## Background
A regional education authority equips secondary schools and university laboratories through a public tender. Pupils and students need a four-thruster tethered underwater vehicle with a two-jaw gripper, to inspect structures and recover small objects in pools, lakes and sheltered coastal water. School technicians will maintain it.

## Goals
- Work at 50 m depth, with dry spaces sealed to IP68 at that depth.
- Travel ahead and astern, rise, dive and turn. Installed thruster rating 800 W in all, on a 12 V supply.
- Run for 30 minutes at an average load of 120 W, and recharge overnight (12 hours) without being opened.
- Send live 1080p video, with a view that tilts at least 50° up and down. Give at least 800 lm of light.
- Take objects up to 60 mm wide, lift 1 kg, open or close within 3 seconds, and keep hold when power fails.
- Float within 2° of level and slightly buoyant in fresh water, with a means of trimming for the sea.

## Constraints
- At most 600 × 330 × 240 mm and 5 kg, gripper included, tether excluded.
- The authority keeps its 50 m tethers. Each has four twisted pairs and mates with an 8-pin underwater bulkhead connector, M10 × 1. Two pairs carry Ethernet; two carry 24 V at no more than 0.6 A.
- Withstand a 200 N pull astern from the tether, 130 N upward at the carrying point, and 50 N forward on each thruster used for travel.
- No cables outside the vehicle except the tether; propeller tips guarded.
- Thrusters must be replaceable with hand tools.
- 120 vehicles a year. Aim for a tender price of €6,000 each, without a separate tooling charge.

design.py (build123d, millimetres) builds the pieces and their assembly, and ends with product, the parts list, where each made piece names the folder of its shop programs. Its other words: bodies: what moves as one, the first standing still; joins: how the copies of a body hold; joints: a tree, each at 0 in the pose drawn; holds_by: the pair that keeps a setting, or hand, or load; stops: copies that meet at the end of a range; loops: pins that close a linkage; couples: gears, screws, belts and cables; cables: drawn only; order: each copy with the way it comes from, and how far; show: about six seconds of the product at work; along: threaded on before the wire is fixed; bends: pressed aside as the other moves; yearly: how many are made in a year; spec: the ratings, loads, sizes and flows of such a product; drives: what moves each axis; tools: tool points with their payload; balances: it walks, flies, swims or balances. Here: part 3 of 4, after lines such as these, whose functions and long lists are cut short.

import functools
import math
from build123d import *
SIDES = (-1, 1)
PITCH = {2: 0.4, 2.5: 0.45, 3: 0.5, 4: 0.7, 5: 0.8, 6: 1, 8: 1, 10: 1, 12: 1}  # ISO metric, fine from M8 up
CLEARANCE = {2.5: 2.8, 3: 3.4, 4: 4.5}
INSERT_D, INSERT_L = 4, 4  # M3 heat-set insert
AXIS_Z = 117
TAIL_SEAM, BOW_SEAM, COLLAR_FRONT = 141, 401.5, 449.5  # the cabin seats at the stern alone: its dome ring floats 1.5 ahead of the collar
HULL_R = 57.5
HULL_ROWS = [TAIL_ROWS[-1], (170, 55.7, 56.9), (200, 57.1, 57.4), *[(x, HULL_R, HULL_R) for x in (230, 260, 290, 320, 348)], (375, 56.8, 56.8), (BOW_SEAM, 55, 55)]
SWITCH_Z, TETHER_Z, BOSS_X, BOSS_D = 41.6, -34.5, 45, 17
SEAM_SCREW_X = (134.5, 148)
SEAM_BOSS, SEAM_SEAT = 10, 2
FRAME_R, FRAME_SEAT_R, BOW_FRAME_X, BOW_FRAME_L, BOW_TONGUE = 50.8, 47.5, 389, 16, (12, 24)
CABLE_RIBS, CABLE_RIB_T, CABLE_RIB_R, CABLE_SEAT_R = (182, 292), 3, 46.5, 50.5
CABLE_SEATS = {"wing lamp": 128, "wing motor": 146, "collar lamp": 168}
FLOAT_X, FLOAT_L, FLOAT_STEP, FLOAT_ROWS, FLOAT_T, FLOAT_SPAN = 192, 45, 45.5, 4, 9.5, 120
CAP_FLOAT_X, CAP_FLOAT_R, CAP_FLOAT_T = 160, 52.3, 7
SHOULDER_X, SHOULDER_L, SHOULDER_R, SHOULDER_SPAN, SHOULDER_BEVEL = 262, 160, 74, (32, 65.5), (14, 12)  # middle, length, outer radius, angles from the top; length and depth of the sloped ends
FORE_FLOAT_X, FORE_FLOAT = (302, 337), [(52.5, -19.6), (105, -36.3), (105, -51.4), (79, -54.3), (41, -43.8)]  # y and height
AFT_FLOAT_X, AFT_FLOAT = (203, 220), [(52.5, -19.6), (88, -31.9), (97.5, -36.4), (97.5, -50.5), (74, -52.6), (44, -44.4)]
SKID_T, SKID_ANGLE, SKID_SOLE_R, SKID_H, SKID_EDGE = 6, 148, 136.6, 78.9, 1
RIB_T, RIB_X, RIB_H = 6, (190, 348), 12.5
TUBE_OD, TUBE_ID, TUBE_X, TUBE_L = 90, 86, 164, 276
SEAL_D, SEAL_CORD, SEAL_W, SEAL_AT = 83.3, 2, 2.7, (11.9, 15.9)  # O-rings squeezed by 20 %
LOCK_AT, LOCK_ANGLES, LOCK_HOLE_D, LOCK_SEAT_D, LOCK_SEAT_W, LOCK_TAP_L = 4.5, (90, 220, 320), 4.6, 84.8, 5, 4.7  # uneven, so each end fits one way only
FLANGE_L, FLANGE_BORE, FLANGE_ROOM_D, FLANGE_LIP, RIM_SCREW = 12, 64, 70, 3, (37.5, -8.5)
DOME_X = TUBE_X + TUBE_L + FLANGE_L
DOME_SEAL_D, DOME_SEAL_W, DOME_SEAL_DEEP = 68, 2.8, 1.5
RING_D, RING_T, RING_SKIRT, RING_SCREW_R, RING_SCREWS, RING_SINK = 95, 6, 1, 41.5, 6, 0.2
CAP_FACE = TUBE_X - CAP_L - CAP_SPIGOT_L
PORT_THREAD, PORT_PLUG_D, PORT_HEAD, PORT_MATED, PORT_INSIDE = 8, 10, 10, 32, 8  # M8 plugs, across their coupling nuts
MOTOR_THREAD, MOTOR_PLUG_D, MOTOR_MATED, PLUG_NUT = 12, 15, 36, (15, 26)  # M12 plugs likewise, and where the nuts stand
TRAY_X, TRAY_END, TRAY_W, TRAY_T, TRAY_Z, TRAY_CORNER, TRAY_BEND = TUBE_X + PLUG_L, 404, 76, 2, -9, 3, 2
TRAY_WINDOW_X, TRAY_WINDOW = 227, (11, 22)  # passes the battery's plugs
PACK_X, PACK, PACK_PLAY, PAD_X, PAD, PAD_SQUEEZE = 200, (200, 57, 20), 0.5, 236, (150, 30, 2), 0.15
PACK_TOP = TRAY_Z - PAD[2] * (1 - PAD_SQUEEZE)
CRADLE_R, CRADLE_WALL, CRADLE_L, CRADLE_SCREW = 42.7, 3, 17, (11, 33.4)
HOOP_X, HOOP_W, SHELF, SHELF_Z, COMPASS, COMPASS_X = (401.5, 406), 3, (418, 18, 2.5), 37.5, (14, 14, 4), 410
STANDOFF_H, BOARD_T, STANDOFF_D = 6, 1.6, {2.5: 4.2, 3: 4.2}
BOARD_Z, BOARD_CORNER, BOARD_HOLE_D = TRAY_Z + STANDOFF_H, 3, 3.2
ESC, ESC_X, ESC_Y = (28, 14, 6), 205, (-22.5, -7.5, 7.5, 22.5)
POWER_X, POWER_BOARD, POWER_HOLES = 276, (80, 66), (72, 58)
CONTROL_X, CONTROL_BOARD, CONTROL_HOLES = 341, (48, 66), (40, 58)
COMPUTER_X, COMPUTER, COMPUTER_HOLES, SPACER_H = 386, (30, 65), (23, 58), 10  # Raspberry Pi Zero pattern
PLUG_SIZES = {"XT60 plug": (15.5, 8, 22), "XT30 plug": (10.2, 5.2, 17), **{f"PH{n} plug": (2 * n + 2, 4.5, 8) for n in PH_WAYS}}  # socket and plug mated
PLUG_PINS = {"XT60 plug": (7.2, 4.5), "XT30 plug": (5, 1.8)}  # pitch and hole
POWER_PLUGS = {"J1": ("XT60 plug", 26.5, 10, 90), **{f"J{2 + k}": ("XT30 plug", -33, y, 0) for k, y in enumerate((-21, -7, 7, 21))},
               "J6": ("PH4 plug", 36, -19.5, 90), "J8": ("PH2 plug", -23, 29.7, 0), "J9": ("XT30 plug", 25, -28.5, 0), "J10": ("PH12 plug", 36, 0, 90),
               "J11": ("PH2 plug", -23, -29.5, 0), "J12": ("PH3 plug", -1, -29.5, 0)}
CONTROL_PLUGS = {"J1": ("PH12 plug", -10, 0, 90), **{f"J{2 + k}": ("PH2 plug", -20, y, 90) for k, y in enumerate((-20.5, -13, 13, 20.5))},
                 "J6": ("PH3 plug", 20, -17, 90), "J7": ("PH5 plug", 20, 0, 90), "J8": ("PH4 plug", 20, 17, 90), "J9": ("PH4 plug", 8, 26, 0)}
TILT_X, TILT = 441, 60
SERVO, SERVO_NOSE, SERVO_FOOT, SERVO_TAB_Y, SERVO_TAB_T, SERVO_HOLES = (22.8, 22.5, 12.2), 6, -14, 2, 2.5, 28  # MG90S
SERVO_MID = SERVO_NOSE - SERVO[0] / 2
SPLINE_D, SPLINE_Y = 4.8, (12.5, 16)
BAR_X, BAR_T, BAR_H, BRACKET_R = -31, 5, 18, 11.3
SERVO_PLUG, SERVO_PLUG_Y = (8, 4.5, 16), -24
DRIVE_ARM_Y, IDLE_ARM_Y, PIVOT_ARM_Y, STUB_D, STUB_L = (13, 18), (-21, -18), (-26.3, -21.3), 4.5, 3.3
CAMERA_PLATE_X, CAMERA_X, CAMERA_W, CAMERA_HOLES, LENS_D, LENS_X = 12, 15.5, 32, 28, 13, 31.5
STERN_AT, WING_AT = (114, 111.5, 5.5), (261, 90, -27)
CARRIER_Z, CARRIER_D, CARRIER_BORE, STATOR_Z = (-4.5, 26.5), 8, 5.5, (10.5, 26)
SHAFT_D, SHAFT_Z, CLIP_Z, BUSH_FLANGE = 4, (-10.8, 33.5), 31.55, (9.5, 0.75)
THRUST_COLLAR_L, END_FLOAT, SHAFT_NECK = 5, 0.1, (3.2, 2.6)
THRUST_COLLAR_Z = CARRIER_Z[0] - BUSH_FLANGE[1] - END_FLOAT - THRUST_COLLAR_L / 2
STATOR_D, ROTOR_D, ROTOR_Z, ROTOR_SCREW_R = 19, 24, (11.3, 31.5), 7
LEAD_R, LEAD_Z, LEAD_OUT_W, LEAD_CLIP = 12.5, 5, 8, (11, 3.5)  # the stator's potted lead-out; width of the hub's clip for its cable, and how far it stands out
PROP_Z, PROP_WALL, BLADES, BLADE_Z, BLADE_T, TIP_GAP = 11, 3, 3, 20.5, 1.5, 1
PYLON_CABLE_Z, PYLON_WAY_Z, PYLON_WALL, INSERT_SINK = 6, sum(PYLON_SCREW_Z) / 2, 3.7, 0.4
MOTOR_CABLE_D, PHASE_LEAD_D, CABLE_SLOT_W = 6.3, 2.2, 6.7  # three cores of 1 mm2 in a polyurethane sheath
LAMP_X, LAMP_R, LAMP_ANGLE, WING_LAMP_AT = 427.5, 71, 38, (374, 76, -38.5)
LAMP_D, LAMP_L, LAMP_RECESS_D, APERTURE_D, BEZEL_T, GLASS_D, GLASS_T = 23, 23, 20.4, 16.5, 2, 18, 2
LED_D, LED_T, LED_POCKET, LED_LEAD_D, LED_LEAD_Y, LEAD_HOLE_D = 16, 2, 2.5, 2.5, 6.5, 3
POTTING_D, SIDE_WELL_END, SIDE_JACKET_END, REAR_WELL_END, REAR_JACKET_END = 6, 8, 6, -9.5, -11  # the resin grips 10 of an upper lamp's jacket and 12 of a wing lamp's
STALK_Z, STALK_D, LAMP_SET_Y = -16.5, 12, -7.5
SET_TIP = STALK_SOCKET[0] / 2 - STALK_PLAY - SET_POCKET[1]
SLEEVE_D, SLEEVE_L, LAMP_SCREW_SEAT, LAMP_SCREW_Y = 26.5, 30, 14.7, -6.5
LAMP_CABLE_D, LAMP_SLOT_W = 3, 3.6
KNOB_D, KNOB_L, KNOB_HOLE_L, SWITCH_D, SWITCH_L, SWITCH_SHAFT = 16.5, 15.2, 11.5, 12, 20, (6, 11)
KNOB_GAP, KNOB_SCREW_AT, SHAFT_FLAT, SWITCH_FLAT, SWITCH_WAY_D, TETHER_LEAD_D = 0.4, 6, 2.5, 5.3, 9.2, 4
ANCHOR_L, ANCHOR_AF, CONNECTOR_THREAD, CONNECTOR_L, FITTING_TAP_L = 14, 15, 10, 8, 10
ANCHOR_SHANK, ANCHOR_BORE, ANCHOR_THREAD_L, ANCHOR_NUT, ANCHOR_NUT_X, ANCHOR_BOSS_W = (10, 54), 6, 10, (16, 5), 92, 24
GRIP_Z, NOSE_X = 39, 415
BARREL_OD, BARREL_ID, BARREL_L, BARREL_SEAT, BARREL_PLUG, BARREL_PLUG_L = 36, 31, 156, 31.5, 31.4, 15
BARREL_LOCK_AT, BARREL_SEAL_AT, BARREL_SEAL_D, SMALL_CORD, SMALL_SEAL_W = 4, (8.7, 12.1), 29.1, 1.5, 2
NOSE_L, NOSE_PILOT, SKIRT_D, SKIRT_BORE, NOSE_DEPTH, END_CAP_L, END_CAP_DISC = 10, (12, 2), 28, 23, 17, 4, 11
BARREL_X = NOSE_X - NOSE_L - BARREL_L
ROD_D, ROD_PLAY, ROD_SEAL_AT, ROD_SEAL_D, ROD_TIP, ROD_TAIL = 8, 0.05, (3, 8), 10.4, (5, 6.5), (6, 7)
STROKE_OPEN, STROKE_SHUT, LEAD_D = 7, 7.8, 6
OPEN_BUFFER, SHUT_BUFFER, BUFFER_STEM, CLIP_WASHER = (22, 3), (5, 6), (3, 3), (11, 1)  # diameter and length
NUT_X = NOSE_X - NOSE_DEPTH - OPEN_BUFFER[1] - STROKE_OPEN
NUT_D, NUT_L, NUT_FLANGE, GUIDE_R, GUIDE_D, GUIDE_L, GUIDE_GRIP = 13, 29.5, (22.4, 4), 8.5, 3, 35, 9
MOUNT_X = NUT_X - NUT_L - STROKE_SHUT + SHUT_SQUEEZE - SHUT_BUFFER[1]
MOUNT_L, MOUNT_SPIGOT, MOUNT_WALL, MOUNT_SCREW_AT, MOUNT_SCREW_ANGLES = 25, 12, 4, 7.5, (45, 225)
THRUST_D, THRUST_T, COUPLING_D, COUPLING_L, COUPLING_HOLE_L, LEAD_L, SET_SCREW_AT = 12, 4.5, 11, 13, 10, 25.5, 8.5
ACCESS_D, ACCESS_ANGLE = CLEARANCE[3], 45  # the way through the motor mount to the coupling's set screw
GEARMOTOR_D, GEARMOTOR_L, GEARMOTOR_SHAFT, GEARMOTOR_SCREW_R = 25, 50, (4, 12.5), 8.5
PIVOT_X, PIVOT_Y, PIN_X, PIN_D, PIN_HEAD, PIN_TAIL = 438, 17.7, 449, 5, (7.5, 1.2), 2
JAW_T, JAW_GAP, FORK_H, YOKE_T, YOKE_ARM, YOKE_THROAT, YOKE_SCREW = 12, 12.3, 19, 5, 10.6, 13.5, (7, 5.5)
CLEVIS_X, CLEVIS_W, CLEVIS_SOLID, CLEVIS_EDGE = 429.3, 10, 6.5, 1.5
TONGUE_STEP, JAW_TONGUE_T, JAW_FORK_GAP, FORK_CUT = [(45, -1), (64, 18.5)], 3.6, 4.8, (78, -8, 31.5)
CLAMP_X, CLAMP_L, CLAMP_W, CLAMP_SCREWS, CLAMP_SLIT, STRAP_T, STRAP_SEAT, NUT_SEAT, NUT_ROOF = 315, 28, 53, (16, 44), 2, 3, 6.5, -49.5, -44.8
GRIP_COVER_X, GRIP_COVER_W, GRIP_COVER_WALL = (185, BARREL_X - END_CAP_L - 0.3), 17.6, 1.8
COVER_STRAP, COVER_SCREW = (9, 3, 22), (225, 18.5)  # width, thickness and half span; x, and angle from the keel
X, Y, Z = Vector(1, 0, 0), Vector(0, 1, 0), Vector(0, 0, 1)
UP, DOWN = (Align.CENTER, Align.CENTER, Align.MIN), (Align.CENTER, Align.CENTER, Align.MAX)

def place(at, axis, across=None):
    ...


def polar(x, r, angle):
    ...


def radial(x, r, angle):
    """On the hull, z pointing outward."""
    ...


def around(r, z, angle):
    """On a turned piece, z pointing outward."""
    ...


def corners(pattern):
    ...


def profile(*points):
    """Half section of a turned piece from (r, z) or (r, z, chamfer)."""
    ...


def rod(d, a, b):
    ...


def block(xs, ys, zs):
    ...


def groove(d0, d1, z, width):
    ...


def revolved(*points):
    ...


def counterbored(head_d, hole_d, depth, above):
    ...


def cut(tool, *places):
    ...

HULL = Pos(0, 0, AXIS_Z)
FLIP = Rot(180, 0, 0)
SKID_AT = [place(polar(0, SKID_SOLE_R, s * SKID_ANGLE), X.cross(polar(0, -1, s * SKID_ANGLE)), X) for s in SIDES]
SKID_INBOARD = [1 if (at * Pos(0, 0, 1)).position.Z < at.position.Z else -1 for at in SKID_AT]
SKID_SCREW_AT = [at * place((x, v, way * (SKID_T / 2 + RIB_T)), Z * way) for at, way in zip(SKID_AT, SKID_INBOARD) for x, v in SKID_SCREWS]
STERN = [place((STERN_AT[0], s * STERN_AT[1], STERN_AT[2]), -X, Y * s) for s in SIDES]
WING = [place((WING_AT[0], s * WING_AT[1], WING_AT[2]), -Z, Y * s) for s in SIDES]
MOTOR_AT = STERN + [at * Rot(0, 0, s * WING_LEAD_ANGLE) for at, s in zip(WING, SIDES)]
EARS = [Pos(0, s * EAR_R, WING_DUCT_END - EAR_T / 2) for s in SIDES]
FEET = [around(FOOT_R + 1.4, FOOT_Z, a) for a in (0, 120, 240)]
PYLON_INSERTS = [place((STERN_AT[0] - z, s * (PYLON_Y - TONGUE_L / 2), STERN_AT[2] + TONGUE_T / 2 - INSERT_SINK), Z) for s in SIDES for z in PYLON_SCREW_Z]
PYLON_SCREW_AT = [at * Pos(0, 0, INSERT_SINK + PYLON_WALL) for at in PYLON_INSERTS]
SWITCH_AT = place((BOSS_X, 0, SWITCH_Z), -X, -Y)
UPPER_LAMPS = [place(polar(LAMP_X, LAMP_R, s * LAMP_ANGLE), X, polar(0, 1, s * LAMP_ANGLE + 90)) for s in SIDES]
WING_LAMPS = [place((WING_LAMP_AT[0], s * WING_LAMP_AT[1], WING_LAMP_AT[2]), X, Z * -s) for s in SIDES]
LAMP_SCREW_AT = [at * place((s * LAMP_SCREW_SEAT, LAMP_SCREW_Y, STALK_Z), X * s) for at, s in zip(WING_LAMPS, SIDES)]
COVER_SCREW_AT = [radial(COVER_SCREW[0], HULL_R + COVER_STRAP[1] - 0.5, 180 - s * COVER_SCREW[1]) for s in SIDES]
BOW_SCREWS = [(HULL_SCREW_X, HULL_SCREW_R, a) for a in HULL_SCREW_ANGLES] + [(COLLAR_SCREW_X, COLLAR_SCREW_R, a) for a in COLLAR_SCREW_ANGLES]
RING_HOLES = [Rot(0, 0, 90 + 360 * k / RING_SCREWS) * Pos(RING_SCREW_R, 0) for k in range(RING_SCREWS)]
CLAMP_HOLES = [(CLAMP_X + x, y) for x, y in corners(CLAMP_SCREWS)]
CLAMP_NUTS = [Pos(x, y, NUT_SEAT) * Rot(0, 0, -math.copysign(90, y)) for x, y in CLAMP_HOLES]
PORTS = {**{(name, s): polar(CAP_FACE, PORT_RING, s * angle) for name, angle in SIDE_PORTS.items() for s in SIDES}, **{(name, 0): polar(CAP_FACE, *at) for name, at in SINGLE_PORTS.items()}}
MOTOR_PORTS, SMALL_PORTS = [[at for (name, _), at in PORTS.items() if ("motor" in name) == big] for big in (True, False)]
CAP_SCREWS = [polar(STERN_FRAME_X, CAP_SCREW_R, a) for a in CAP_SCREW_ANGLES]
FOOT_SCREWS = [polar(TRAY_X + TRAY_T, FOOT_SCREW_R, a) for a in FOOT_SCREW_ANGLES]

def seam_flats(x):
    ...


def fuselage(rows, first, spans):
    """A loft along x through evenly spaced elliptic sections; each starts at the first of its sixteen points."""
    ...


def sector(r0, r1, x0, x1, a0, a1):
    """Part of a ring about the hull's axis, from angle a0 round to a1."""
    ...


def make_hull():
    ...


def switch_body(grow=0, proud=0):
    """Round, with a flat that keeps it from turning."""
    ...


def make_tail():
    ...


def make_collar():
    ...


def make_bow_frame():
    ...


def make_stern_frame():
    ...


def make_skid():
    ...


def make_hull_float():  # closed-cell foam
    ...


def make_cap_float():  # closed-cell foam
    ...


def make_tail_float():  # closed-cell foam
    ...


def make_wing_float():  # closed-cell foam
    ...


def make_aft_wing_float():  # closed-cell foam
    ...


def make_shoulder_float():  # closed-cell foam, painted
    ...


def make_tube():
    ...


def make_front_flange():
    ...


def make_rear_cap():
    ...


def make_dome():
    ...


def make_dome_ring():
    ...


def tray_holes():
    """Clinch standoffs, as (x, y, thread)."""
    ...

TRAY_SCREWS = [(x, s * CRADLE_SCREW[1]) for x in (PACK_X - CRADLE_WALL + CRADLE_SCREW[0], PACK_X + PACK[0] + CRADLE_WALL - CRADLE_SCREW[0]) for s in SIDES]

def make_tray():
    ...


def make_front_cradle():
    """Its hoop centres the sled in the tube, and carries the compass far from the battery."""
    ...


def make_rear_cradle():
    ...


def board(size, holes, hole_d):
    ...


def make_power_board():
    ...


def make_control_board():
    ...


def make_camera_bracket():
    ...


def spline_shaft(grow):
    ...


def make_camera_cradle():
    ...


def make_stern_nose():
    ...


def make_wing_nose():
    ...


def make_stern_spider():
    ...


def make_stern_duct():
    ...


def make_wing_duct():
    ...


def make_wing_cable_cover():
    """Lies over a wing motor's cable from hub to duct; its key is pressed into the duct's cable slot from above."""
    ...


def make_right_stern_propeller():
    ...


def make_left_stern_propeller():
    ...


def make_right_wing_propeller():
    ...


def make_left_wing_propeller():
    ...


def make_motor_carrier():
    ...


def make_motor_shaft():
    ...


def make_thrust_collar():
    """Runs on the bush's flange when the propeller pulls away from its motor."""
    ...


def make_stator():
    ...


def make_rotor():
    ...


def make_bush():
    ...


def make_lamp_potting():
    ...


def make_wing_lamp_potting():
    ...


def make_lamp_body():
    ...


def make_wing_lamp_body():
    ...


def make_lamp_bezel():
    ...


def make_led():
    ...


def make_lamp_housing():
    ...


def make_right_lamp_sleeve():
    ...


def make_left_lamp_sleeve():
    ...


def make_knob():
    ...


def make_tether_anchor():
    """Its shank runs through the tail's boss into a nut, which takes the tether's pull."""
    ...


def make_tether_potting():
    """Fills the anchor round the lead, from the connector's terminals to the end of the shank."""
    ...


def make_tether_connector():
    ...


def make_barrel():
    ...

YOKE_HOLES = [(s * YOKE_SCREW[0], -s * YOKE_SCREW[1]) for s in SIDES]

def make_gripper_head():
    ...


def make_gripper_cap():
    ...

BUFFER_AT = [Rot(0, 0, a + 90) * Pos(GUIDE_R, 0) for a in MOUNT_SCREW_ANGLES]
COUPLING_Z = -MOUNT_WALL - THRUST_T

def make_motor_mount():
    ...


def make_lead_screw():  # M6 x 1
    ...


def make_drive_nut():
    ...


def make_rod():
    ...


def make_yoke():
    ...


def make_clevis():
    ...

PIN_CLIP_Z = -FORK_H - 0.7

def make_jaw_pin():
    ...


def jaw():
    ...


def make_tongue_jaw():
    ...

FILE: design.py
def make_fork_jaw():
    with BuildPart() as finger:
        add(jaw())
        cut(rod(2 * FORK_CUT[2], (*FORK_CUT[:2], -JAW_FORK_GAP / 2), (*FORK_CUT[:2], JAW_FORK_GAP / 2)))
    return finger.part


def make_gripper_cable_cover():
    """Encloses the gripper's plug and cable from the barrel's cap to the hull. Drawn about the hull's axis."""
    (x0, x1), half, wall, (width, thick, span) = GRIP_COVER_X, GRIP_COVER_W / 2, GRIP_COVER_WALL, COVER_STRAP
    floor = GRIP_Z - AXIS_Z - half
    with BuildPart() as cover:
        add(block((x0, x1), (-half, half), (floor, 3 - HULL_R)))
        fillet(cover.edges().filter_by(Axis.Z).group_by(Axis.X)[0], 3)
        add(sector(HULL_R - 1, HULL_R + thick, COVER_SCREW[0] - width / 2, COVER_SCREW[0] + width / 2, 180 - span, 180 + span))
        cut(block((x0 + wall, x1 + 1), (wall - half, half - wall), (floor + wall, 0)))
        cut(fuselage(HULL_ROWS, 8, 10))
        cut(counterbored(5.9, 3.2, thick + 1, 3), *COVER_SCREW_AT)
    return cover.part


def make_gripper_clamp():
    half, to_hull = CLAMP_L / 2, Pos(-CLAMP_X, 0, AXIS_Z - GRIP_Z)
    with BuildPart() as clamp:
        add(block((-half, half), (-CLAMP_W / 2, CLAMP_W / 2), (-STRAP_SEAT, 30)))
        fillet(clamp.edges().filter_by(Axis.Z), 3)
        add(rod(BARREL_OD + 2 * STRAP_T, (-half, 0, 0), (half, 0, 0)))
        cut(rod(2 * HULL_R + 0.04, (0, 0, 0), (BOW_SEAM, 0, 0)), to_hull)
        for at, way in zip(SKID_AT, SKID_INBOARD):
            cut(block(RIB_X, (SKID_H - RIB_H - 0.3, SKID_H + 5), (0, way * (SKID_T / 2 + RIB_T + 0.3))), to_hull * at)
        bore = BARREL_OD / 2 + 0.03
        cut(revolved((0, -half), (bore + 0.6, -half), (bore, 0.6 - half), (bore, half - 0.6), (bore + 0.6, half), (0, half)), place((0, 0, 0), X))
        cut(block((-CLAMP_L, CLAMP_L), (0, CLAMP_W), (-CLAMP_SLIT / 2, CLAMP_SLIT / 2)))
        cut(counterbored(7.6, CLEARANCE[4], 45, 20), *[Pos(x, y, -STRAP_SEAT) * FLIP for x, y in corners(CLAMP_SCREWS)])
    return clamp.part


# ---------------------------------------------------------------- bought parts

def hexagon(af, z0, z1):
    with BuildPart() as prism:
        with BuildSketch(Plane.XY.offset(z0)):
            RegularPolygon(af / 2, 6, major_radius=False)
        extrude(amount=z1 - z0)
    return prism.part


def cap_screw(d, length):  # ISO 4762
    head, key = {2: (3.8, 1.5), 2.5: (4.5, 2), 3: (5.5, 2.5), 4: (7, 3)}[d]
    return revolved((0, -length), (d / 2, -length, 0.12 * d), (d / 2, 0), (head / 2, 0), (head / 2, d, 0.1 * d), (0, d)) - hexagon(key, 0.45 * d, d)


def flat_screw(d, length):  # ISO 10642
    return revolved((0, -length), (d / 2, -length, 0.1 * d), (d / 2, -0.62 * d), (1.12 * d, 0), (0, 0)) - hexagon({2.5: 1.5, 3: 2}[d], -0.44 * d, 0)


def set_screw(d, length):  # ISO 4026
    return revolved((0, -length), (d / 2, -length, 0.12 * d), (d / 2, 0), (0, 0)) - hexagon(d / 2, -0.52 * d, 0)

def tapping_screw(d, length):
    body = revolved((0, -length), (0.1 * d, -length), (d / 2, 0.8 * d - length), (d / 2, 0), (0.95 * d, 0), (0.95 * d, 0.48 * d), (0.62 * d, 0.83 * d), (0, 0.83 * d))
    return body - [block((-d / 2, d / 2), (-0.1 * d, 0.1 * d), (0.4 * d, d)), block((-0.1 * d, 0.1 * d), (-d / 2, d / 2), (0.4 * d, d))]


def nut(d, af, height):  # ISO 4032 and 4035
    return hexagon(af, 0, height) - rod(d, (0, 0, -1), (0, 0, height + 1))


def dowel(d, length):  # ISO 2338
    return revolved((0, 0), (d / 2, 0, 0.1 * d), (d / 2, length, 0.1 * d), (0, length))


def sleeve(bore, outside, z0, z1):
    return revolved((bore / 2, z0), (outside / 2, z0), (outside / 2, z1), (bore / 2, z1))


def e_clip(bore, outside, thickness):  # DIN 6799
    return sleeve(bore, outside, 0, thickness) - block((0, outside), (-0.4 * bore, 0.4 * bore), (-1, 2))


def o_ring(bore, cord):
    return Solid.make_torus((bore + cord) / 2, cord / 2)


def port_fitting(d, outside, inside=PORT_INSIDE):
    """Bulkhead fitting with a thread of d x 1 and a groove for its face seal; its head points to +z."""
    with BuildPart() as fitting:
        add([hexagon(d + 3, 2.5, 6.5), revolved((0, -inside), (d / 2, -inside), (d / 2, 0), (d / 2 + 2.5, 0), (d / 2 + 2.5, 2.5), (d / 2, 2.5), (d / 2, outside, 0.5), (0, outside))])
        cut(groove(d, d + 4, 0, 2.4))
    return fitting.part


def connector(d, nut_d, length, boot_d):
    """A bulkhead socket with its plug's coupling nut and boot."""
    z0, z1 = PLUG_NUT
    with BuildPart() as pair:
        add(port_fitting(d, z0 + 1))
        revolve(profile((0, z0), (nut_d / 2, z0, 0.5), (nut_d / 2, z1, 0.5), (d / 2 - 0.5, z1), (d / 2 - 0.5, z1 + 0.5), (boot_d / 2, z1 + 0.5), (boot_d / 2, length, 0.5), (0, length)), Axis.Z)
    return pair.part


def make_battery():
    with BuildPart() as pack:
        Box(*PACK, align=(Align.MIN, Align.CENTER, Align.MAX))
        fillet(pack.edges().filter_by(Axis.X), 6)
    return pack.part


def make_esc():
    with BuildPart() as controller:
        Box(*ESC, align=UP)
        fillet(controller.edges().filter_by(Axis.X).group_by(Axis.Z)[-1], 1.5)
    return controller.part


def module(chips):
    with BuildPart() as card:
        add(board(COMPUTER, COMPUTER_HOLES, 2.75))
        for x, y, *size in chips:
            with Locations((x, y, BOARD_T)):
                Box(*size, align=UP)
    return card.part


def plug(length, width, height, pins=None):
    with BuildPart() as pair:
        Box(length, width, 0.7 * height, align=UP)
        chamfer(pair.edges().filter_by(Axis.Z).group_by(Axis.X)[0], width / 4)  # keyed
        Box(length - 1.6, width - 1, height, align=UP)
        if pins:
            with GridLocations(pins[0], 0, 2, 1):
                Cylinder(pins[1] / 2 - 0.1, BOARD_T + 0.8, align=DOWN)
    return pair.part


def make_compass():
    with BuildPart() as card:
        Box(*COMPASS[:2], BOARD_T, align=DOWN)
        with Locations((-COMPASS[0] / 2 + 2.5, 0)):
            Box(5, 8, COMPASS[2], align=DOWN)  # socket
        Box(3, 3, BOARD_T + 1, align=DOWN)
    return card.part


def make_servo():
    with BuildPart() as case:
        add(block((SERVO_NOSE - SERVO[0], SERVO_NOSE), (SERVO_FOOT, SERVO_FOOT + SERVO[1]), (-SERVO[2] / 2, SERVO[2] / 2)))
        add(block((SERVO_MID - 16.1, SERVO_MID + 16.1), (SERVO_TAB_Y, SERVO_TAB_Y + SERVO_TAB_T), (-4, 4)))
        add(rod(11.6, (0, 0, 0), (0, SPLINE_Y[0], 0)))
        cut(rod(4.1, (0, SPLINE_Y[0] - 5, 0), (0, SPLINE_Y[0], 0)))
        cut([rod(2.4, (SERVO_MID + s * SERVO_HOLES / 2, 0, 0), (SERVO_MID + s * SERVO_HOLES / 2, 6, 0)) for s in SIDES])
    return case.part


def make_servo_shaft():
    return spline_shaft(0) + rod(4, (0, SPLINE_Y[0] - 4.9, 0), (0, SPLINE_Y[0] + 1, 0)) - rod(2, (0, SPLINE_Y[1] - 5.5, 0), (0, SPLINE_Y[1], 0))


def make_camera():
    with BuildPart() as camera:
        add(block((CAMERA_X, CAMERA_X + BOARD_T), (-CAMERA_W / 2, CAMERA_W / 2), (-CAMERA_W / 2, CAMERA_W / 2)))
        add([block((CAMERA_X, CAMERA_X + 5), (-8, 8), (-8, 8)), rod(12, (CAMERA_X, 0, 0), (LENS_X - 5, 0, 0)), rod(LENS_D + 1, (LENS_X - 6, 0, 0), (LENS_X, 0, 0))])  # M12 lens
        add(block((CAMERA_X - 2.5, CAMERA_X), (2, 9.5), (10, 15.5)))  # socket
        cut(rod(9, (LENS_X - 1, 0, 0), (LENS_X, 0, 0)))
        cut([rod(2.4, (CAMERA_X - 1, y, z), (CAMERA_X + 3, y, z)) for y, z in corners((CAMERA_HOLES, CAMERA_HOLES))])
    return camera.part


def make_shut_buffer():
    (d, height), (stem, length) = SHUT_BUFFER, BUFFER_STEM
    return revolved((0, -length), (stem / 2 - 0.02, -length, 0.3), (stem / 2 - 0.02, 0), (d / 2, 0), (d / 2, height), (0, height))


def make_gearmotor():
    r = GEARMOTOR_D / 2
    with BuildPart() as motor:
        revolve(profile((0, -GEARMOTOR_L - 2), (5, -GEARMOTOR_L - 2), (5, -GEARMOTOR_L), (r - 0.3, -GEARMOTOR_L, 0.5), (r - 0.3, -19), (r, -19), (r, 0), (3.5, 0), (3.5, 2.5), (2.03, 2.5), (2.03, -4), (0, -4)), Axis.Z)
        cut([rod(3, (s * GEARMOTOR_SCREW_R, 0, 0), (s * GEARMOTOR_SCREW_R, 0, -6)) for s in SIDES])
    return motor.part


def make_gearmotor_shaft():
    return rod(GEARMOTOR_SHAFT[0] - 0.02, (0, 0, -3.9), (0, 0, GEARMOTOR_SHAFT[1])) - block((1.5, 3), (-3, 3), (3.5, 14))


# ---------------------------------------------------------------- where the copies stand

def on_axis(x):
    return HULL * place((x, 0, 0), X, Y)


def on_gripper(x):
    return place((x, 0, GRIP_Z), X, Y)


TUBE, FLANGE, DOME = on_axis(TUBE_X), on_axis(TUBE_X + TUBE_L), on_axis(DOME_X)
CAMERA = HULL * Pos(TILT_X, 0, 0)
MOTORS = [HULL * at for at in MOTOR_AT]
LAMPS = [HULL * at for at in UPPER_LAMPS + WING_LAMPS]
SWITCH = HULL * SWITCH_AT
ANCHOR = HULL * place((BOSS_X, 0, TETHER_Z), -X, -Z)
BARREL, HEAD, MOUNT = on_gripper(BARREL_X), on_gripper(NOSE_X), on_gripper(MOUNT_X)
COUPLING = MOUNT * Rot(0, 0, ACCESS_ANGLE)
COUPLING_SCREW = COUPLING * around(COUPLING_D / 2, COUPLING_Z - SET_SCREW_AT, 0)
MOTOR_PORT_AT = [HULL * place(at, -X, (at - X * CAP_FACE).cross(X)) for at in MOTOR_PORTS]
PORT_AT = [HULL * place(at, -X, Y) for at in SMALL_PORTS] + [BARREL * Pos(0, 0, -END_CAP_L) * FLIP]
LINK_PORT, LAMP_PORT, GRIPPER_PORT, RELIEF_PORT, DEPTH_PORT = [PORT_AT[SMALL_PORTS.index(PORTS[name, 0])] for name in ("link", "lamps", "gripper", "relief", "depth")]
SIGNAL_PORTS = [GRIPPER_PORT, PORT_AT[-1]]
TUBE_SCREWS = [TUBE * around(LOCK_SEAT_D / 2, z, a) for z in (LOCK_AT, TUBE_L - LOCK_AT) for a in LOCK_ANGLES]
LOCK_SCREWS = [BARREL * around(BARREL_OD / 2 - 0.1, z, a) for z in (BARREL_LOCK_AT, BARREL_L - BARREL_LOCK_AT) for a in (0, 180)]
LOCK_SCREWS += [MOUNT * around(SKIRT_D / 2 - 0.1, -MOUNT_SCREW_AT, a) for a in MOUNT_SCREW_ANGLES]
FRAME_INSERTS = [HULL * radial(x, FRAME_R - 0.05, a) for x, _, a in BOW_SCREWS] + [HULL * at for x in SEAM_SCREW_X[::-1] for at in seam_flats(x)]
DUCT_INSERTS = [HULL * at for at in PYLON_INSERTS]
SHELL_SCREWS = [HULL * radial(*screw) for screw in BOW_SCREWS]
SEAM_SCREW_AT = [HULL * at * Pos(0, 0, SEAM_SEAT) for x in SEAM_SCREW_X[::-1] for at in seam_flats(x)]
DUCT_SCREWS = [HULL * at * foot for at in STERN for foot in FEET]
LAMP_SET_SCREWS = [at * place((s * (SET_TIP + 5), LAMP_SET_Y, STALK_Z), X * s) for at in LAMPS[:2] for s in SIDES]
BOARD_TOP = BOARD_Z + BOARD_T
PLUGS = [(kind, Pos(x0 + x, y, AXIS_Z + BOARD_TOP) * Rot(0, 0, turn), owner) for x0, plugs, owner in ((POWER_X, POWER_PLUGS, "Power board-1"), (CONTROL_X, CONTROL_PLUGS, "Control board-1")) for kind, x, y, turn in plugs.values()]
THRUST_COLLARS = [at * Pos(0, 0, THRUST_COLLAR_Z) for at in MOTORS]
JAW_PINS = [Pos(x, y, GRIP_Z + FORK_H / 2) for x, y in ((PIVOT_X, -PIVOT_Y), (PIVOT_X, PIVOT_Y), (PIN_X, 0))]
JAWS = [Pos(PIVOT_X, -PIVOT_Y, GRIP_Z) * FLIP, Pos(PIVOT_X, PIVOT_Y, GRIP_Z)]


def plugs_of(kind):
    shape = plug(*PLUG_SIZES[kind], PLUG_PINS.get(kind))
    return [at * shape for name, at, _ in PLUGS if name == kind]


def curved_floats(starts):
    return [HULL * Pos(x, 0, 0) * Rot(-s * (FLOAT_SPAN / 2 + 0.5), 0, 0) * place((0, 0, 0), X, Y) for x in starts for s in SIDES]


def wing_floats(ends):
    return [HULL * place((sum(ends) / 2, 0, 0), X * s, Y * s) for s in SIDES]


def copies(shape, places):
    return [at * shape for at in places]


if __name__ == "__main__":
    assembly = Compound(children=[
        HULL * make_hull(),  # Hull-1
        HULL * make_tail(),  # Tail-1
        HULL * make_collar(),  # Collar-1
        on_axis(BOW_FRAME_X) * make_bow_frame(),  # Bow frame-1
        HULL * make_stern_frame(),  # Stern frame-1
        *copies(sleeve(3, INSERT_D, -INSERT_L, 0), FRAME_INSERTS + DUCT_INSERTS),  # Insert
        *copies(flat_screw(3, 8), SHELL_SCREWS),  # Shell screw
        *copies(cap_screw(3, 6), SEAM_SCREW_AT),  # Seam screw
        *copies(make_skid(), [HULL * at for at in SKID_AT]),  # Skid
        *copies(cap_screw(3, 12), [HULL * at for at in SKID_SCREW_AT]),  # Skid screw
        *copies(make_hull_float(), curved_floats([FLOAT_X + k * FLOAT_STEP for k in range(FLOAT_ROWS)])),  # Hull float
        *copies(make_cap_float(), curved_floats([CAP_FLOAT_X])),  # Cap float
        *copies(make_wing_float(), wing_floats(FORE_FLOAT_X)),  # Wing float
        *copies(make_aft_wing_float(), wing_floats(AFT_FLOAT_X)),  # Aft wing float
        HULL * make_tail_float(),  # Tail float-1
        *copies(make_shoulder_float(), [HULL * Pos(SHOULDER_X, 0, 0) * Rot(0, 0, 90 - 90 * s) for s in SIDES]),  # Shoulder float
        TUBE * make_tube(),  # Tube-1
        FLANGE * make_front_flange(),  # Front flange-1
        TUBE * make_rear_cap(),  # Rear cap-1
        *copies(o_ring(SEAL_D - 0.3, SEAL_CORD), [TUBE * Pos(0, 0, z) for z in SEAL_AT] + [FLANGE * Pos(0, 0, -z) for z in SEAL_AT]),  # Cabin seal
        *copies(cap_screw(2.5, 4), TUBE_SCREWS),  # Tube screw
        *copies(flat_screw(2.5, 6), LOCK_SCREWS),  # Lock screw
        DOME * Pos(0, 0, -DOME_SEAL_DEEP / 2) * o_ring(DOME_SEAL_D, 2),  # Dome seal-1
        DOME * make_dome(),  # Dome-1
        DOME * make_dome_ring(),  # Dome ring-1
        *copies(flat_screw(3, 12), [DOME * at * Pos(0, 0, RING_T - RING_SINK) for at in RING_HOLES]),  # Ring screw
        *copies(cap_screw(3, 16), [HULL * place(at, -X) for at in CAP_SCREWS]),  # Cabin screw
        *copies(connector(MOTOR_THREAD, MOTOR_PLUG_D, MOTOR_MATED, MOTOR_PLUG_D - 3), MOTOR_PORT_AT),  # Motor connector
        *copies(o_ring(MOTOR_THREAD, SMALL_CORD), [at * Pos(0, 0, 0.6) for at in MOTOR_PORT_AT]),  # Motor port seal
        *copies(connector(PORT_THREAD, PORT_PLUG_D, PORT_MATED, PORT_THREAD), SIGNAL_PORTS),  # Signal connector
        LINK_PORT * connector(PORT_THREAD, PORT_PLUG_D, PORT_MATED, PORT_PLUG_D),  # Link connector-1
        LAMP_PORT * connector(PORT_THREAD, PORT_PLUG_D, PORT_MATED, PORT_PLUG_D),  # Lamp connector-1
        RELIEF_PORT * port_fitting(PORT_THREAD, PORT_HEAD),  # Relief valve-1
        DEPTH_PORT * port_fitting(PORT_THREAD, PORT_HEAD, PORT_INSIDE + 1),  # Depth sensor-1
        *copies(o_ring(PORT_THREAD, SMALL_CORD), [at * Pos(0, 0, 0.6) for at in PORT_AT]),  # Port seal
        HULL * Pos(PACK_X - CRADLE_WALL, 0, 0) * make_rear_cradle(),  # Rear cradle-1
        HULL * Pos(PACK_X + PACK[0] + CRADLE_WALL, 0, 0) * Rot(0, 0, 180) * make_front_cradle(),  # Front cradle-1
        HULL * Pos(COMPASS_X, 0, SHELF_Z) * make_compass(),  # Compass-1
        HULL * Pos(PACK_X, 0, PACK_TOP) * make_battery(),  # Battery-1
        HULL * Pos(PAD_X, 0, TRAY_Z) * block((0, PAD[0]), (-PAD[1] / 2, PAD[1] / 2), (-PAD[2], 0)),  # Battery pad-1
        HULL * make_tray(),  # Tray-1
        *copies(cap_screw(3, 8), [HULL * place(at, X) for at in FOOT_SCREWS]),  # Foot screw
        *copies(tapping_screw(2.9, 9.5), [HULL * Pos(x, y, TRAY_Z + TRAY_T) for x, y in TRAY_SCREWS]),  # Tray screw
        *copies(sleeve(3, STANDOFF_D[3], 0, STANDOFF_H), [HULL * Pos(x, y, TRAY_Z) for x, y, d in tray_holes() if d == 3]),  # Board standoff
        *copies(sleeve(2.5, STANDOFF_D[2.5], 0, STANDOFF_H), [HULL * Pos(x, y, TRAY_Z) for x, y, d in tray_holes() if d == 2.5]),  # Computer standoff
        *copies(make_esc(), [HULL * Pos(ESC_X, y, TRAY_Z + TRAY_T) for y in ESC_Y]),  # Motor controller
        HULL * Pos(POWER_X, 0, BOARD_Z) * make_power_board(),  # Power board-1
        HULL * Pos(CONTROL_X, 0, BOARD_Z) * make_control_board(),  # Control board-1
        *copies(cap_screw(3, 6), [HULL * Pos(x, y, BOARD_TOP) for x, y, d in tray_holes() if d == 3]),  # Board screw
        *plugs_of("XT60 plug"),  # XT60 plug
        *plugs_of("XT30 plug"),  # XT30 plug
        *plugs_of("PH2 plug"),  # PH2 plug
        *plugs_of("PH3 plug"),  # PH3 plug
        *plugs_of("PH4 plug"),  # PH4 plug
        *plugs_of("PH5 plug"),  # PH5 plug
        *plugs_of("PH12 plug"),  # PH12 plug
        HULL * Pos(COMPUTER_X, 0, BOARD_Z) * module([(0, 0, 14, 14, 1.5), (9, 16, 5, 10, 4), (11.5, -8, 5, 20, SPACER_H), (0, -27, 8, 6, 4), (0, 27, 8, 6, 4)]),  # Video computer-1
        HULL * Pos(COMPUTER_X, 0, BOARD_TOP + SPACER_H) * module([(4, 10, 12, 16, 5), (-9, -12, 10, 14, 8), (6, -10, 8, 8, 1.2), (-6, 20, 5, 6, 4), (0, -27, 8, 6, 4)]),  # Tether interface-1
        *copies(sleeve(2.7, 5, 0, SPACER_H), [HULL * Pos(x, y, BOARD_TOP) for x, y, d in tray_holes() if d == 2.5]),  # Spacer
        *copies(cap_screw(2.5, 18), [HULL * Pos(x, y, BOARD_TOP + SPACER_H + BOARD_T) for x, y, d in tray_holes() if d == 2.5]),  # Computer screw
        CAMERA * make_camera_bracket(),  # Camera bracket-1
        *copies(cap_screw(3, 16), [CAMERA * place((BAR_X, s * RIM_SCREW[0], RIM_SCREW[1]), -X) for s in SIDES]),  # Bracket screw
        CAMERA * place((BAR_X + BAR_T / 2, SERVO_PLUG_Y, BAR_H / 2 + SERVO_PLUG[1] / 2), Y, X) * plug(*SERVO_PLUG),  # Servo plug-1
        CAMERA * make_servo(),  # Servo-1
        CAMERA * make_servo_shaft(),  # Servo shaft-1
        *copies(tapping_screw(2.2, 8), [CAMERA * place((SERVO_MID + s * SERVO_HOLES / 2, SERVO_TAB_Y + SERVO_TAB_T, 0), Y) for s in SIDES]),  # Servo screw
        CAMERA * make_camera_cradle(),  # Camera cradle-1
        CAMERA * place((0, DRIVE_ARM_Y[1], 0), Y) * cap_screw(2, 6),  # Spline screw-1
        CAMERA * make_camera(),  # Camera-1
        *copies(tapping_screw(2.2, 6.5), [CAMERA * place((CAMERA_X + BOARD_T, y, z), X) for y, z in corners((CAMERA_HOLES, CAMERA_HOLES))]),  # Camera screw
        *copies(make_motor_carrier(), MOTORS),  # Motor carrier
        *copies(make_bush(), [at * end for at in MOTORS for end in (Pos(0, 0, CARRIER_Z[0]) * FLIP, Pos(0, 0, CARRIER_Z[1]))]),  # Motor bush
        *copies(make_stator(), MOTORS),  # Stator
        *copies(make_rotor(), MOTORS),  # Rotor
        *copies(make_motor_shaft(), MOTORS),  # Motor shaft
        *copies(e_clip(3.2, 7, 0.6), [at * Pos(0, 0, CLIP_Z) for at in MOTORS]),  # Shaft clip
        *copies(make_thrust_collar(), THRUST_COLLARS),  # Thrust collar
        *copies(set_screw(2.5, 3), [at * around(SHAFT_NECK[0] / 2 + 3, 0, 0) for at in THRUST_COLLARS]),  # Collar screw
        MOTORS[0] * make_right_stern_propeller(),  # Right stern propeller-1
        MOTORS[1] * make_left_stern_propeller(),  # Left stern propeller-1
        MOTORS[2] * make_right_wing_propeller(),  # Right wing propeller-1
        MOTORS[3] * make_left_wing_propeller(),  # Left wing propeller-1
        *copies(cap_screw(2.5, 6), [at * Pos(0, s * ROTOR_SCREW_R, ROTOR_Z[1] + PROP_WALL) for at in MOTORS for s in SIDES]),  # Propeller screw
        *copies(make_stern_nose(), MOTORS[:2]),  # Stern nose
        *copies(make_wing_nose(), MOTORS[2:]),  # Wing nose
        *copies(make_stern_spider(), MOTORS[:2]),  # Stern spider
        *copies(make_stern_duct(), MOTORS[:2]),  # Stern duct
        *copies(tapping_screw(2.2, 6.5), DUCT_SCREWS),  # Duct screw
        *copies(flat_screw(3, 8), [HULL * at for at in PYLON_SCREW_AT]),  # Pylon screw
        *copies(make_wing_duct(), [HULL * at for at in WING]),  # Wing duct
        *copies(make_wing_cable_cover(), MOTORS[2:]),  # Wing cable cover
        *copies(tapping_screw(2.9, 9.5), [HULL * at * ear for at in WING for ear in EARS]),  # Ear screw
        *copies(make_lamp_body(), LAMPS[:2]),  # Lamp body
        *copies(make_wing_lamp_body(), LAMPS[2:]),  # Wing lamp body
        *copies(make_led(), LAMPS),  # LED
        *copies(rod(GLASS_D, (0, 0, -BEZEL_T - GLASS_T), (0, 0, -BEZEL_T)), LAMPS),  # Lamp glass
        *copies(o_ring(GLASS_D - 0.3, SMALL_CORD), [at * Pos(0, 0, -BEZEL_T - GLASS_T / 2) for at in LAMPS]),  # Lamp seal
        *copies(make_lamp_bezel(), LAMPS),  # Lamp bezel
        *copies(make_lamp_housing(), LAMPS[:2]),  # Lamp housing
        *copies(set_screw(3, 5), LAMP_SET_SCREWS),  # Lamp set screw
        LAMPS[2] * make_right_lamp_sleeve(),  # Right lamp sleeve-1
        LAMPS[3] * make_left_lamp_sleeve(),  # Left lamp sleeve-1
        *copies(cap_screw(3, 12), [HULL * at for at in LAMP_SCREW_AT]),  # Lamp screw
        *copies(make_lamp_potting(), LAMPS[:2]),  # Lamp potting
        *copies(make_wing_lamp_potting(), LAMPS[2:]),  # Wing lamp potting
        SWITCH * (switch_body() - rod(SWITCH_SHAFT[0] + 0.1, (0, 0, -6), (0, 0, 0))),  # Switch-1
        SWITCH * (rod(SWITCH_SHAFT[0] - 0.02, (0, 0, -5.9), (0, 0, SWITCH_SHAFT[1])) - block((-3, 3), (SHAFT_FLAT, 4), (2, 12))),  # Switch shaft-1
        SWITCH * Pos(0, 0, KNOB_GAP) * make_knob(),  # Knob-1
        SWITCH * around(SHAFT_FLAT + 5, KNOB_GAP + KNOB_SCREW_AT, 90) * set_screw(3, 5),  # Knob screw-1
        ANCHOR * make_tether_anchor(),  # Tether anchor-1
        ANCHOR * make_tether_potting(),  # Tether potting-1
        HULL * place((ANCHOR_NUT_X, 0, TETHER_Z), X, Y) * nut(ANCHOR_SHANK[0], *ANCHOR_NUT),  # Anchor nut-1
        ANCHOR * Pos(0, 0, ANCHOR_L + 0.6) * o_ring(CONNECTOR_THREAD, SMALL_CORD),  # Tether seal-1
        ANCHOR * Pos(0, 0, ANCHOR_L) * make_tether_connector(),  # Tether connector-1
        BARREL * make_barrel(),  # Barrel-1
        HEAD * make_gripper_head(),  # Gripper head-1
        BARREL * make_gripper_cap(),  # Gripper cap-1
        *copies(o_ring(BARREL_SEAL_D - 0.3, SMALL_CORD), [BARREL * Pos(0, 0, z) for z in BARREL_SEAL_AT] + [BARREL * Pos(0, 0, BARREL_L - z) for z in BARREL_SEAL_AT]),  # Barrel seal
        *copies(o_ring(ROD_D - 0.3, SMALL_CORD), [HEAD * Pos(0, 0, -z) for z in ROD_SEAL_AT]),  # Rod seal
        MOUNT * make_motor_mount(),  # Motor mount-1
        MOUNT * Pos(0, 0, -MOUNT_L) * make_gearmotor(),  # Gearmotor-1
        COUPLING * Pos(0, 0, -MOUNT_L) * make_gearmotor_shaft(),  # Gearmotor shaft-1
        *copies(cap_screw(3, 30), [MOUNT * Pos(s * GEARMOTOR_SCREW_R, 0, 0) for s in SIDES]),  # Gearmotor screw
        COUPLING * make_lead_screw(),  # Lead screw-1
        COUPLING_SCREW * set_screw(3, 4),  # Coupling screw-1
        MOUNT * sleeve(LEAD_D + 0.2, THRUST_D, -MOUNT_WALL - THRUST_T / 2 + 0.02, -MOUNT_WALL),  # Thrust housing washer-1
        MOUNT * sleeve(LEAD_D, THRUST_D - 0.2, COUPLING_Z, COUPLING_Z + THRUST_T / 2),  # Thrust shaft washer-1
        MOUNT * sleeve(LEAD_D + 0.1, CLIP_WASHER[0], 0, CLIP_WASHER[1]),  # Clip washer-1
        MOUNT * Pos(0, 0, CLIP_WASHER[1] + 0.1) * Rot(0, 0, 90) * e_clip(5, 11, 0.7),  # Screw clip-1
        *copies(dowel(GUIDE_D, GUIDE_L), [MOUNT * Pos(0, s * GUIDE_R, -GUIDE_GRIP) for s in SIDES]),  # Guide pin
        *copies(make_shut_buffer(), [MOUNT * at for at in BUFFER_AT]),  # Shut buffer
        HEAD * sleeve(ROD_D + 0.5, OPEN_BUFFER[0], -NOSE_DEPTH - OPEN_BUFFER[1], -NOSE_DEPTH),  # Open buffer-1
        on_gripper(NUT_X) * make_drive_nut(),  # Drive nut-1
        on_gripper(NUT_X) * make_rod(),  # Rod-1
        Pos(NOSE_X, 0, GRIP_Z) * make_yoke(),  # Yoke-1
        *copies(flat_screw(3, 10), [place((NOSE_X + YOKE_T - 0.1, y, GRIP_Z + z), X) for y, z in YOKE_HOLES]),  # Yoke screw
        Pos(CLEVIS_X, 0, GRIP_Z) * make_clevis(),  # Clevis-1
        JAWS[0] * make_tongue_jaw(),  # Tongue jaw-1
        JAWS[1] * make_fork_jaw(),  # Fork jaw-1
        *copies(make_jaw_pin(), JAW_PINS),  # Jaw pin
        *copies(e_clip(3.2, 7, 0.6), [at * Pos(0, 0, PIN_CLIP_Z) for at in JAW_PINS]),  # Pin clip
        Pos(CLAMP_X, 0, GRIP_Z) * make_gripper_clamp(),  # Gripper clamp-1
        *copies(cap_screw(4, 40), [Pos(x, y, GRIP_Z - STRAP_SEAT) * FLIP for x, y in CLAMP_HOLES]),  # Clamp screw
        *copies(nut(4, 7, 3.2), [HULL * at for at in CLAMP_NUTS]),  # Clamp nut
        HULL * make_gripper_cable_cover(),  # Gripper cable cover-1
        *copies(tapping_screw(2.9, 9.5), [HULL * at for at in COVER_SCREW_AT]),  # Cover screw
    ])


# ---------------------------------------------------------------- the product

def named(piece, *numbers):
    return [f"{piece}-{k}" for k in numbers]


def every(piece, count):
    return named(piece, *range(1, count + 1))


def point(at, *xyz):
    return [round(v, 3) for v in (at * Pos(*xyz or (0, 0, 0))).position]


def way(at, *xyz):
    return [round(v, 5) for v in (at * Pos(*xyz or (0, 0, 1))).position - at.position]


def put(what, direction=None, travel=30):
    step = {"put": [what] if isinstance(what, str) else what}
    return step | {"from": list(direction), "travel": travel} if direction is not None else step


def poured(what):
    return put(what) | {"in_place": "poured"}

def each(piece, places, first=1, travel=20):
    return [put(f"{piece}-{first + k}", way(at), travel) for k, at in enumerate(places)]


def group(name, *steps):
    return {"group": name, "steps": list(steps)}


def thread(male, d, a, b):
    ends = [[0, 0, v] if isinstance(v, (int, float)) else list(v) for v in (a, b)]
    return {"male": male, "d": d, "pitch": PITCH[d], "from": ends[0], "to": ends[1]}


def made(name, material, finish, **more):
    return {name: {"folder": name.lower().replace(" ", "_"), "material": material, "finish": finish, **more}}


def bought(name, what, finish=None, material=None, grams=None, **more):
    return {name: {"bought": what, **{k: v for k, v in dict(finish=finish, material=material, grams=grams).items() if v}, **more}}


def screws(finish, **names):
    return {name.replace("_", " "): {"bought": size, "material": STEEL, "finish": finish} for name, size in names.items()}


def cable(d, *path, finish="black rubber", first="vehicle"):
    """A cable along straight runs about the hull's axis, with a bend of a little over three diameters at each corner."""
    path, r = [Vector(p) + Z * AXIS_Z for p in path], 3.15 * d
    through = [(path[0], (path[1] - path[0]).normalized())]
    for a, b, c in zip(path, path[1:], path[2:]):
        u, v = (b - a).normalized(), (c - b).normalized()
        half = math.radians(u.get_angle(v)) / 2
        reach = max(r * math.tan(half), min(3 * d, 0.2 * (b - a).length, 0.2 * (c - b).length))
        through += [(b - u * reach, u), (b + (v - u).normalized() * reach * math.tan(half / 2), (u + v).normalized()), (b + v * reach, v)]
    through.append((path[-1], (path[-1] - path[-2]).normalized()))
    return {"d": d, "finish": finish, "through": [[first if k == 0 else "vehicle", [round(v, 2) for v in p], [round(v, 3) for v in t]] for k, (p, t) in enumerate(through)]}


def leads(d, colours, *path):
    """Single leads that run side by side, d wide in all."""
    path, core, out = [Vector(p) for p in path], d / len(colours), []
    runs = [(b - a).normalized() for a, b in zip(path, path[1:])]
    for k, colour in enumerate(colours):
        aside = (Y if abs(runs[0].Y) < 0.9 else X) * (core * (k + 0.5) - d / 2)
        points = [path[0] + aside]
        for corner, u, v in zip(path[1:], runs, runs[1:]):
            mitre = (u + v).normalized()
            points.append(corner + aside - u * aside.dot(mitre) / u.dot(mitre))
            aside -= mitre * 2 * aside.dot(mitre)
        out.append(cable(round(core, 2), *points, path[-1] + aside, finish=f"{colour} rubber"))
    return out


def into(x0, plugs, ref, height, aside=0):
    """The last two corners of a cable that comes down into a plug."""
    kind, x, y, _ = plugs[ref]
    return (x0 + x, y + aside, height), (x0 + x, y + aside, BOARD_TOP + PLUG_SIZES[kind][2])


PAIR, PHASES, SERVO_LEAD = ("red", "black"), ("red", "yellow", "black"), ("brown", "red", "orange")


def port(name, side, x, aside=0, up=0):
    return x, PORTS[name, side].Y + aside, PORTS[name, side].Z + up


def wet_cables():
    """Each thruster and the gripper have a sheathed cable and a plug of their own; the four lamps' cables share a plug, as do the switch's and the tether's."""
    seat = lambda name, s, x: polar(x, CABLE_SEAT_R, s * CABLE_SEATS[name])
    lead = lambda at, r: (at * Pos(-r, 0, LEAD_Z)).position
    wet, motor_wet, lamp_x, pylon_x = CAP_FACE - PORT_MATED, CAP_FACE - MOTOR_MATED, LAMP_X + STALK_Z, STERN_AT[0] - PYLON_CABLE_Z
    wing_y, wing_z, turn_x = WING_LAMP_AT[1] + LED_LEAD_Y, WING_LAMP_AT[2], WING_LAMP_AT[0] - SLEEVE_L - 3.5
    grip, cap_end_x, nest = GRIP_Z - AXIS_Z, BARREL_X - END_CAP_L, LAMP_CABLE_D / 2 + 0.1
    # Loops behind the plugs, and the x at which each turns into its plug. The wing motors' cables cross over, to bend wide enough.
    stern_loops = [([(124, 6, -12), (116, 47, 11), (103, 16, 32)], 90), ([(97, -37, -16), (93, -15, 50)], 94)]
    wing_loops = [([(154, -10, -49), (108, -28, -25)], 88), ([(150, 7, -50), (95, 49, -7)], 97)]
    out = []
    for k, (s, (stern, stern_x), (wing, wing_x)) in enumerate(zip(SIDES, stern_loops, wing_loops)):
        out.append(cable(MOTOR_CABLE_D, lead(MOTOR_AT[k], LEAD_R), lead(MOTOR_AT[k], 22), (pylon_x, s * 80, STERN_AT[2]), (pylon_x, s * 40, STERN_AT[2]),
                         *stern, port("stern motor", s, stern_x), port("stern motor", s, motor_wet)))
        out.append(cable(MOTOR_CABLE_D, lead(MOTOR_AT[2 + k], LEAD_R), lead(MOTOR_AT[2 + k], 44), polar(234, 50, s * 142), seat("wing motor", s, 206), seat("wing motor", s, 173),
                         *wing, port("wing motor", -s, wing_x), port("wing motor", -s, motor_wet)))
        out.append(cable(LAMP_CABLE_D, (WING_LAMP_AT[0] + REAR_JACKET_END, s * wing_y, wing_z), (turn_x, s * wing_y, wing_z), (turn_x, s * 38, wing_z), seat("wing lamp", s, 318), seat("wing lamp", s, 175),
                         polar(156, 47.5, s * 130), (114, s * 19, -23), port("lamps", 0, 105, s * nest, nest), port("lamps", 0, wet, s * nest, nest)))
        out.append(cable(LAMP_CABLE_D, polar(lamp_x, LAMP_R + SIDE_JACKET_END, s * LAMP_ANGLE), polar(lamp_x, 48, s * LAMP_ANGLE), *[polar(413, 48.3, s * a) for a in range(62, 150, 20)],
                         *[polar(x, FRAME_SEAT_R, s * CABLE_SEATS["collar lamp"]) for x in (416, 383)], seat("collar lamp", s, 360), seat("collar lamp", s, 175),
                         polar(156, 47.5, s * 168), (139, s * 3, -45), (115, s * 21, -44), port("lamps", 0, 108, s * nest, -nest), port("lamps", 0, wet, s * nest, -nest)))
    return out + [
        cable(LAMP_CABLE_D, (cap_end_x - PORT_MATED, 0, grip), (202, 0, grip), (196, 0, -CABLE_SEAT_R), (175, 0, -CABLE_SEAT_R),
              (156, 0, -47.5), (117, 8, -29), port("gripper", 0, 107), port("gripper", 0, wet)),
        cable(LAMP_CABLE_D, (BOSS_X + SWITCH_L, 0, SWITCH_Z), (111, 0, SWITCH_Z), (114, 58, 13), (115, 25, -6), port("link", 0, 109, 2.2), port("link", 0, wet, 2.2)),
        cable(TETHER_LEAD_D, (BOSS_X - ANCHOR_L + CONNECTOR_L, 0, TETHER_Z), (110, 0, TETHER_Z), (122, -8, 29), (116, -40, 30), (100, -23, -5),
              port("link", 0, 110, -1.7), port("link", 0, wet, -1.7), finish="blue rubber")]


def dry_cables():
    power, control = functools.partial(into, POWER_X, POWER_PLUGS), functools.partial(into, CONTROL_X, CONTROL_PLUGS)
    dry, deck = CAP_FACE + PORT_INSIDE, BOARD_TOP + SPACER_H + BOARD_T
    esc_rear, esc_mid, esc_top = ESC_X - ESC[0] / 2, TRAY_Z + TRAY_T + ESC[2] / 2, TRAY_Z + TRAY_T + ESC[2]
    grip, motor_end, cap_end_x = GRIP_Z - AXIS_Z, MOUNT_X - MOUNT_L - GEARMOTOR_L, BARREL_X - END_CAP_L
    plug_x, plug_z = TILT_X + BAR_X + BAR_T / 2, BAR_H / 2 + SERVO_PLUG[1] / 2
    out = []
    for s in SIDES:
        out += leads(3 * PHASE_LEAD_D, PHASES, port("stern motor", s, dry), port("stern motor", s, 172), (184, s * ESC_Y[2], esc_mid), (esc_rear, s * ESC_Y[2], esc_mid))
        out += leads(3 * PHASE_LEAD_D, PHASES, port("wing motor", s, dry), port("wing motor", s, 167), (177, s * ESC_Y[3], esc_mid), (esc_rear, s * ESC_Y[3], esc_mid))
        out.append(cable(3.5, (TRAY_WINDOW_X, s * 2.2, PACK_TOP), (TRAY_WINDOW_X, s * 2.2, 31), *power("J1", 37, s * 3.6), finish="red rubber" if s > 0 else "black rubber"))
    for k, y in enumerate(ESC_Y):
        out += leads(4.4, PAIR[::-1], (ESC_X + 10, y, esc_top), (ESC_X + 10, y, 23), *power(f"J{2 + k}", 23))
        out += leads(2, ("white", "black"), (ESC_X + 4, y, esc_top), (ESC_X + 4, y, 26), (293, y, 30), *control(f"J{2 + k}", 31))
    return out + [
        *leads(3, ("yellow", "black", "white"), (TRAY_WINDOW_X, -8, PACK_TOP), (TRAY_WINDOW_X, -8, 5), (230, -26, 12), (245, -28, 18), *power("J12", 16)),
        *leads(4.8, PAIR * 2, port("lamps", 0, dry), port("lamps", 0, 171), (175, -10, 10), (285, -17, 14), *power("J6", 15)),
        *leads(3, PAIR, port("gripper", 0, dry), port("gripper", 0, 167), (226, 20, 8), (232, 12, 18), (248, 13, 19), *power("J9", 27)),
        *leads(3, PAIR, (motor_end, 0, grip + 9), (261, 0, grip + 9), (270, -18, grip + 2), (265, -2, grip - 14), (258, 0, grip), (cap_end_x + PORT_INSIDE, 0, grip)),
        *leads(2.4, PAIR, port("link", 0, dry, 1.5, -1.8), port("link", 0, 190, 1.5, -1.8), (212, 24, 31), *power("J8", 12)),
        *leads(2.4, PAIR, port("link", 0, dry, -1.5, -1.8), port("link", 0, 166, -1.5, -1.8), (213, -34, 11), *power("J11", 13)),
        cable(3.5, port("link", 0, dry, 0, 1.5), port("link", 0, 174, 0, 1.5), (198, -8, 34), (330, -2, 39), (356, -12, deck + 4), (COMPUTER_X - 14, -12, deck + 4), finish="blue rubber"),
        cable(3, port("depth", 0, dry + 1), port("depth", 0, 167), (201, -12, 27), (302, -10, 35), *control("J8", 18)),
        cable(3, *power("J10", 17)[::-1], *control("J1", 17), finish="grey rubber"),
        *leads(3.2, (*PAIR, "white", "green"), *control("J7", 19)[::-1], (COMPUTER_X, 37, 16), (COMPUTER_X, 37, BOARD_TOP + 2), (COMPUTER_X, 30, BOARD_TOP + 2)),
        *leads(2.4, PAIR, *[(COMPUTER_X, y, z) for y, z in ((-30, deck + 2), (-37, deck + 2), (-37, BOARD_TOP + 2), (-30, BOARD_TOP + 2))]),
        *leads(3.2, (*PAIR, "white", "green"), *control("J9", 28)[::-1], (385, 0, SHELF_Z - 2.6), (COMPASS_X - COMPASS[0] / 2, 0, SHELF_Z - 2.6)),
        *leads(3, SERVO_LEAD, (TILT_X - 13, -11, SERVO[2] / 2), (TILT_X - 13, -11, 15), (422, -1, 15), (plug_x, 0, plug_z), (plug_x, SERVO_PLUG_Y + SERVO_PLUG[2], plug_z)),
        # these two lie in loops, which let the camera head stand 100 out of the tube
        *leads(3, SERVO_LEAD, (plug_x, SERVO_PLUG_Y, plug_z), (plug_x, -30, plug_z), (404, -27, 22), (350, -27, 22), (350, -20, 31),
               (395, -15, 30), (395, -17, 22), *control("J6", 22)),
        cable(2, (TILT_X + CAMERA_X - 2.5, 6, 13), (TILT_X + 5, 6, 13), (TILT_X - 6, 9, 26), (362, 4, 27), (360, 20, 27), (413, 16, 24),
              (406, 16, BOARD_TOP + 2), (COMPUTER_X + 11.5, 16, BOARD_TOP + 2), first="camera")]
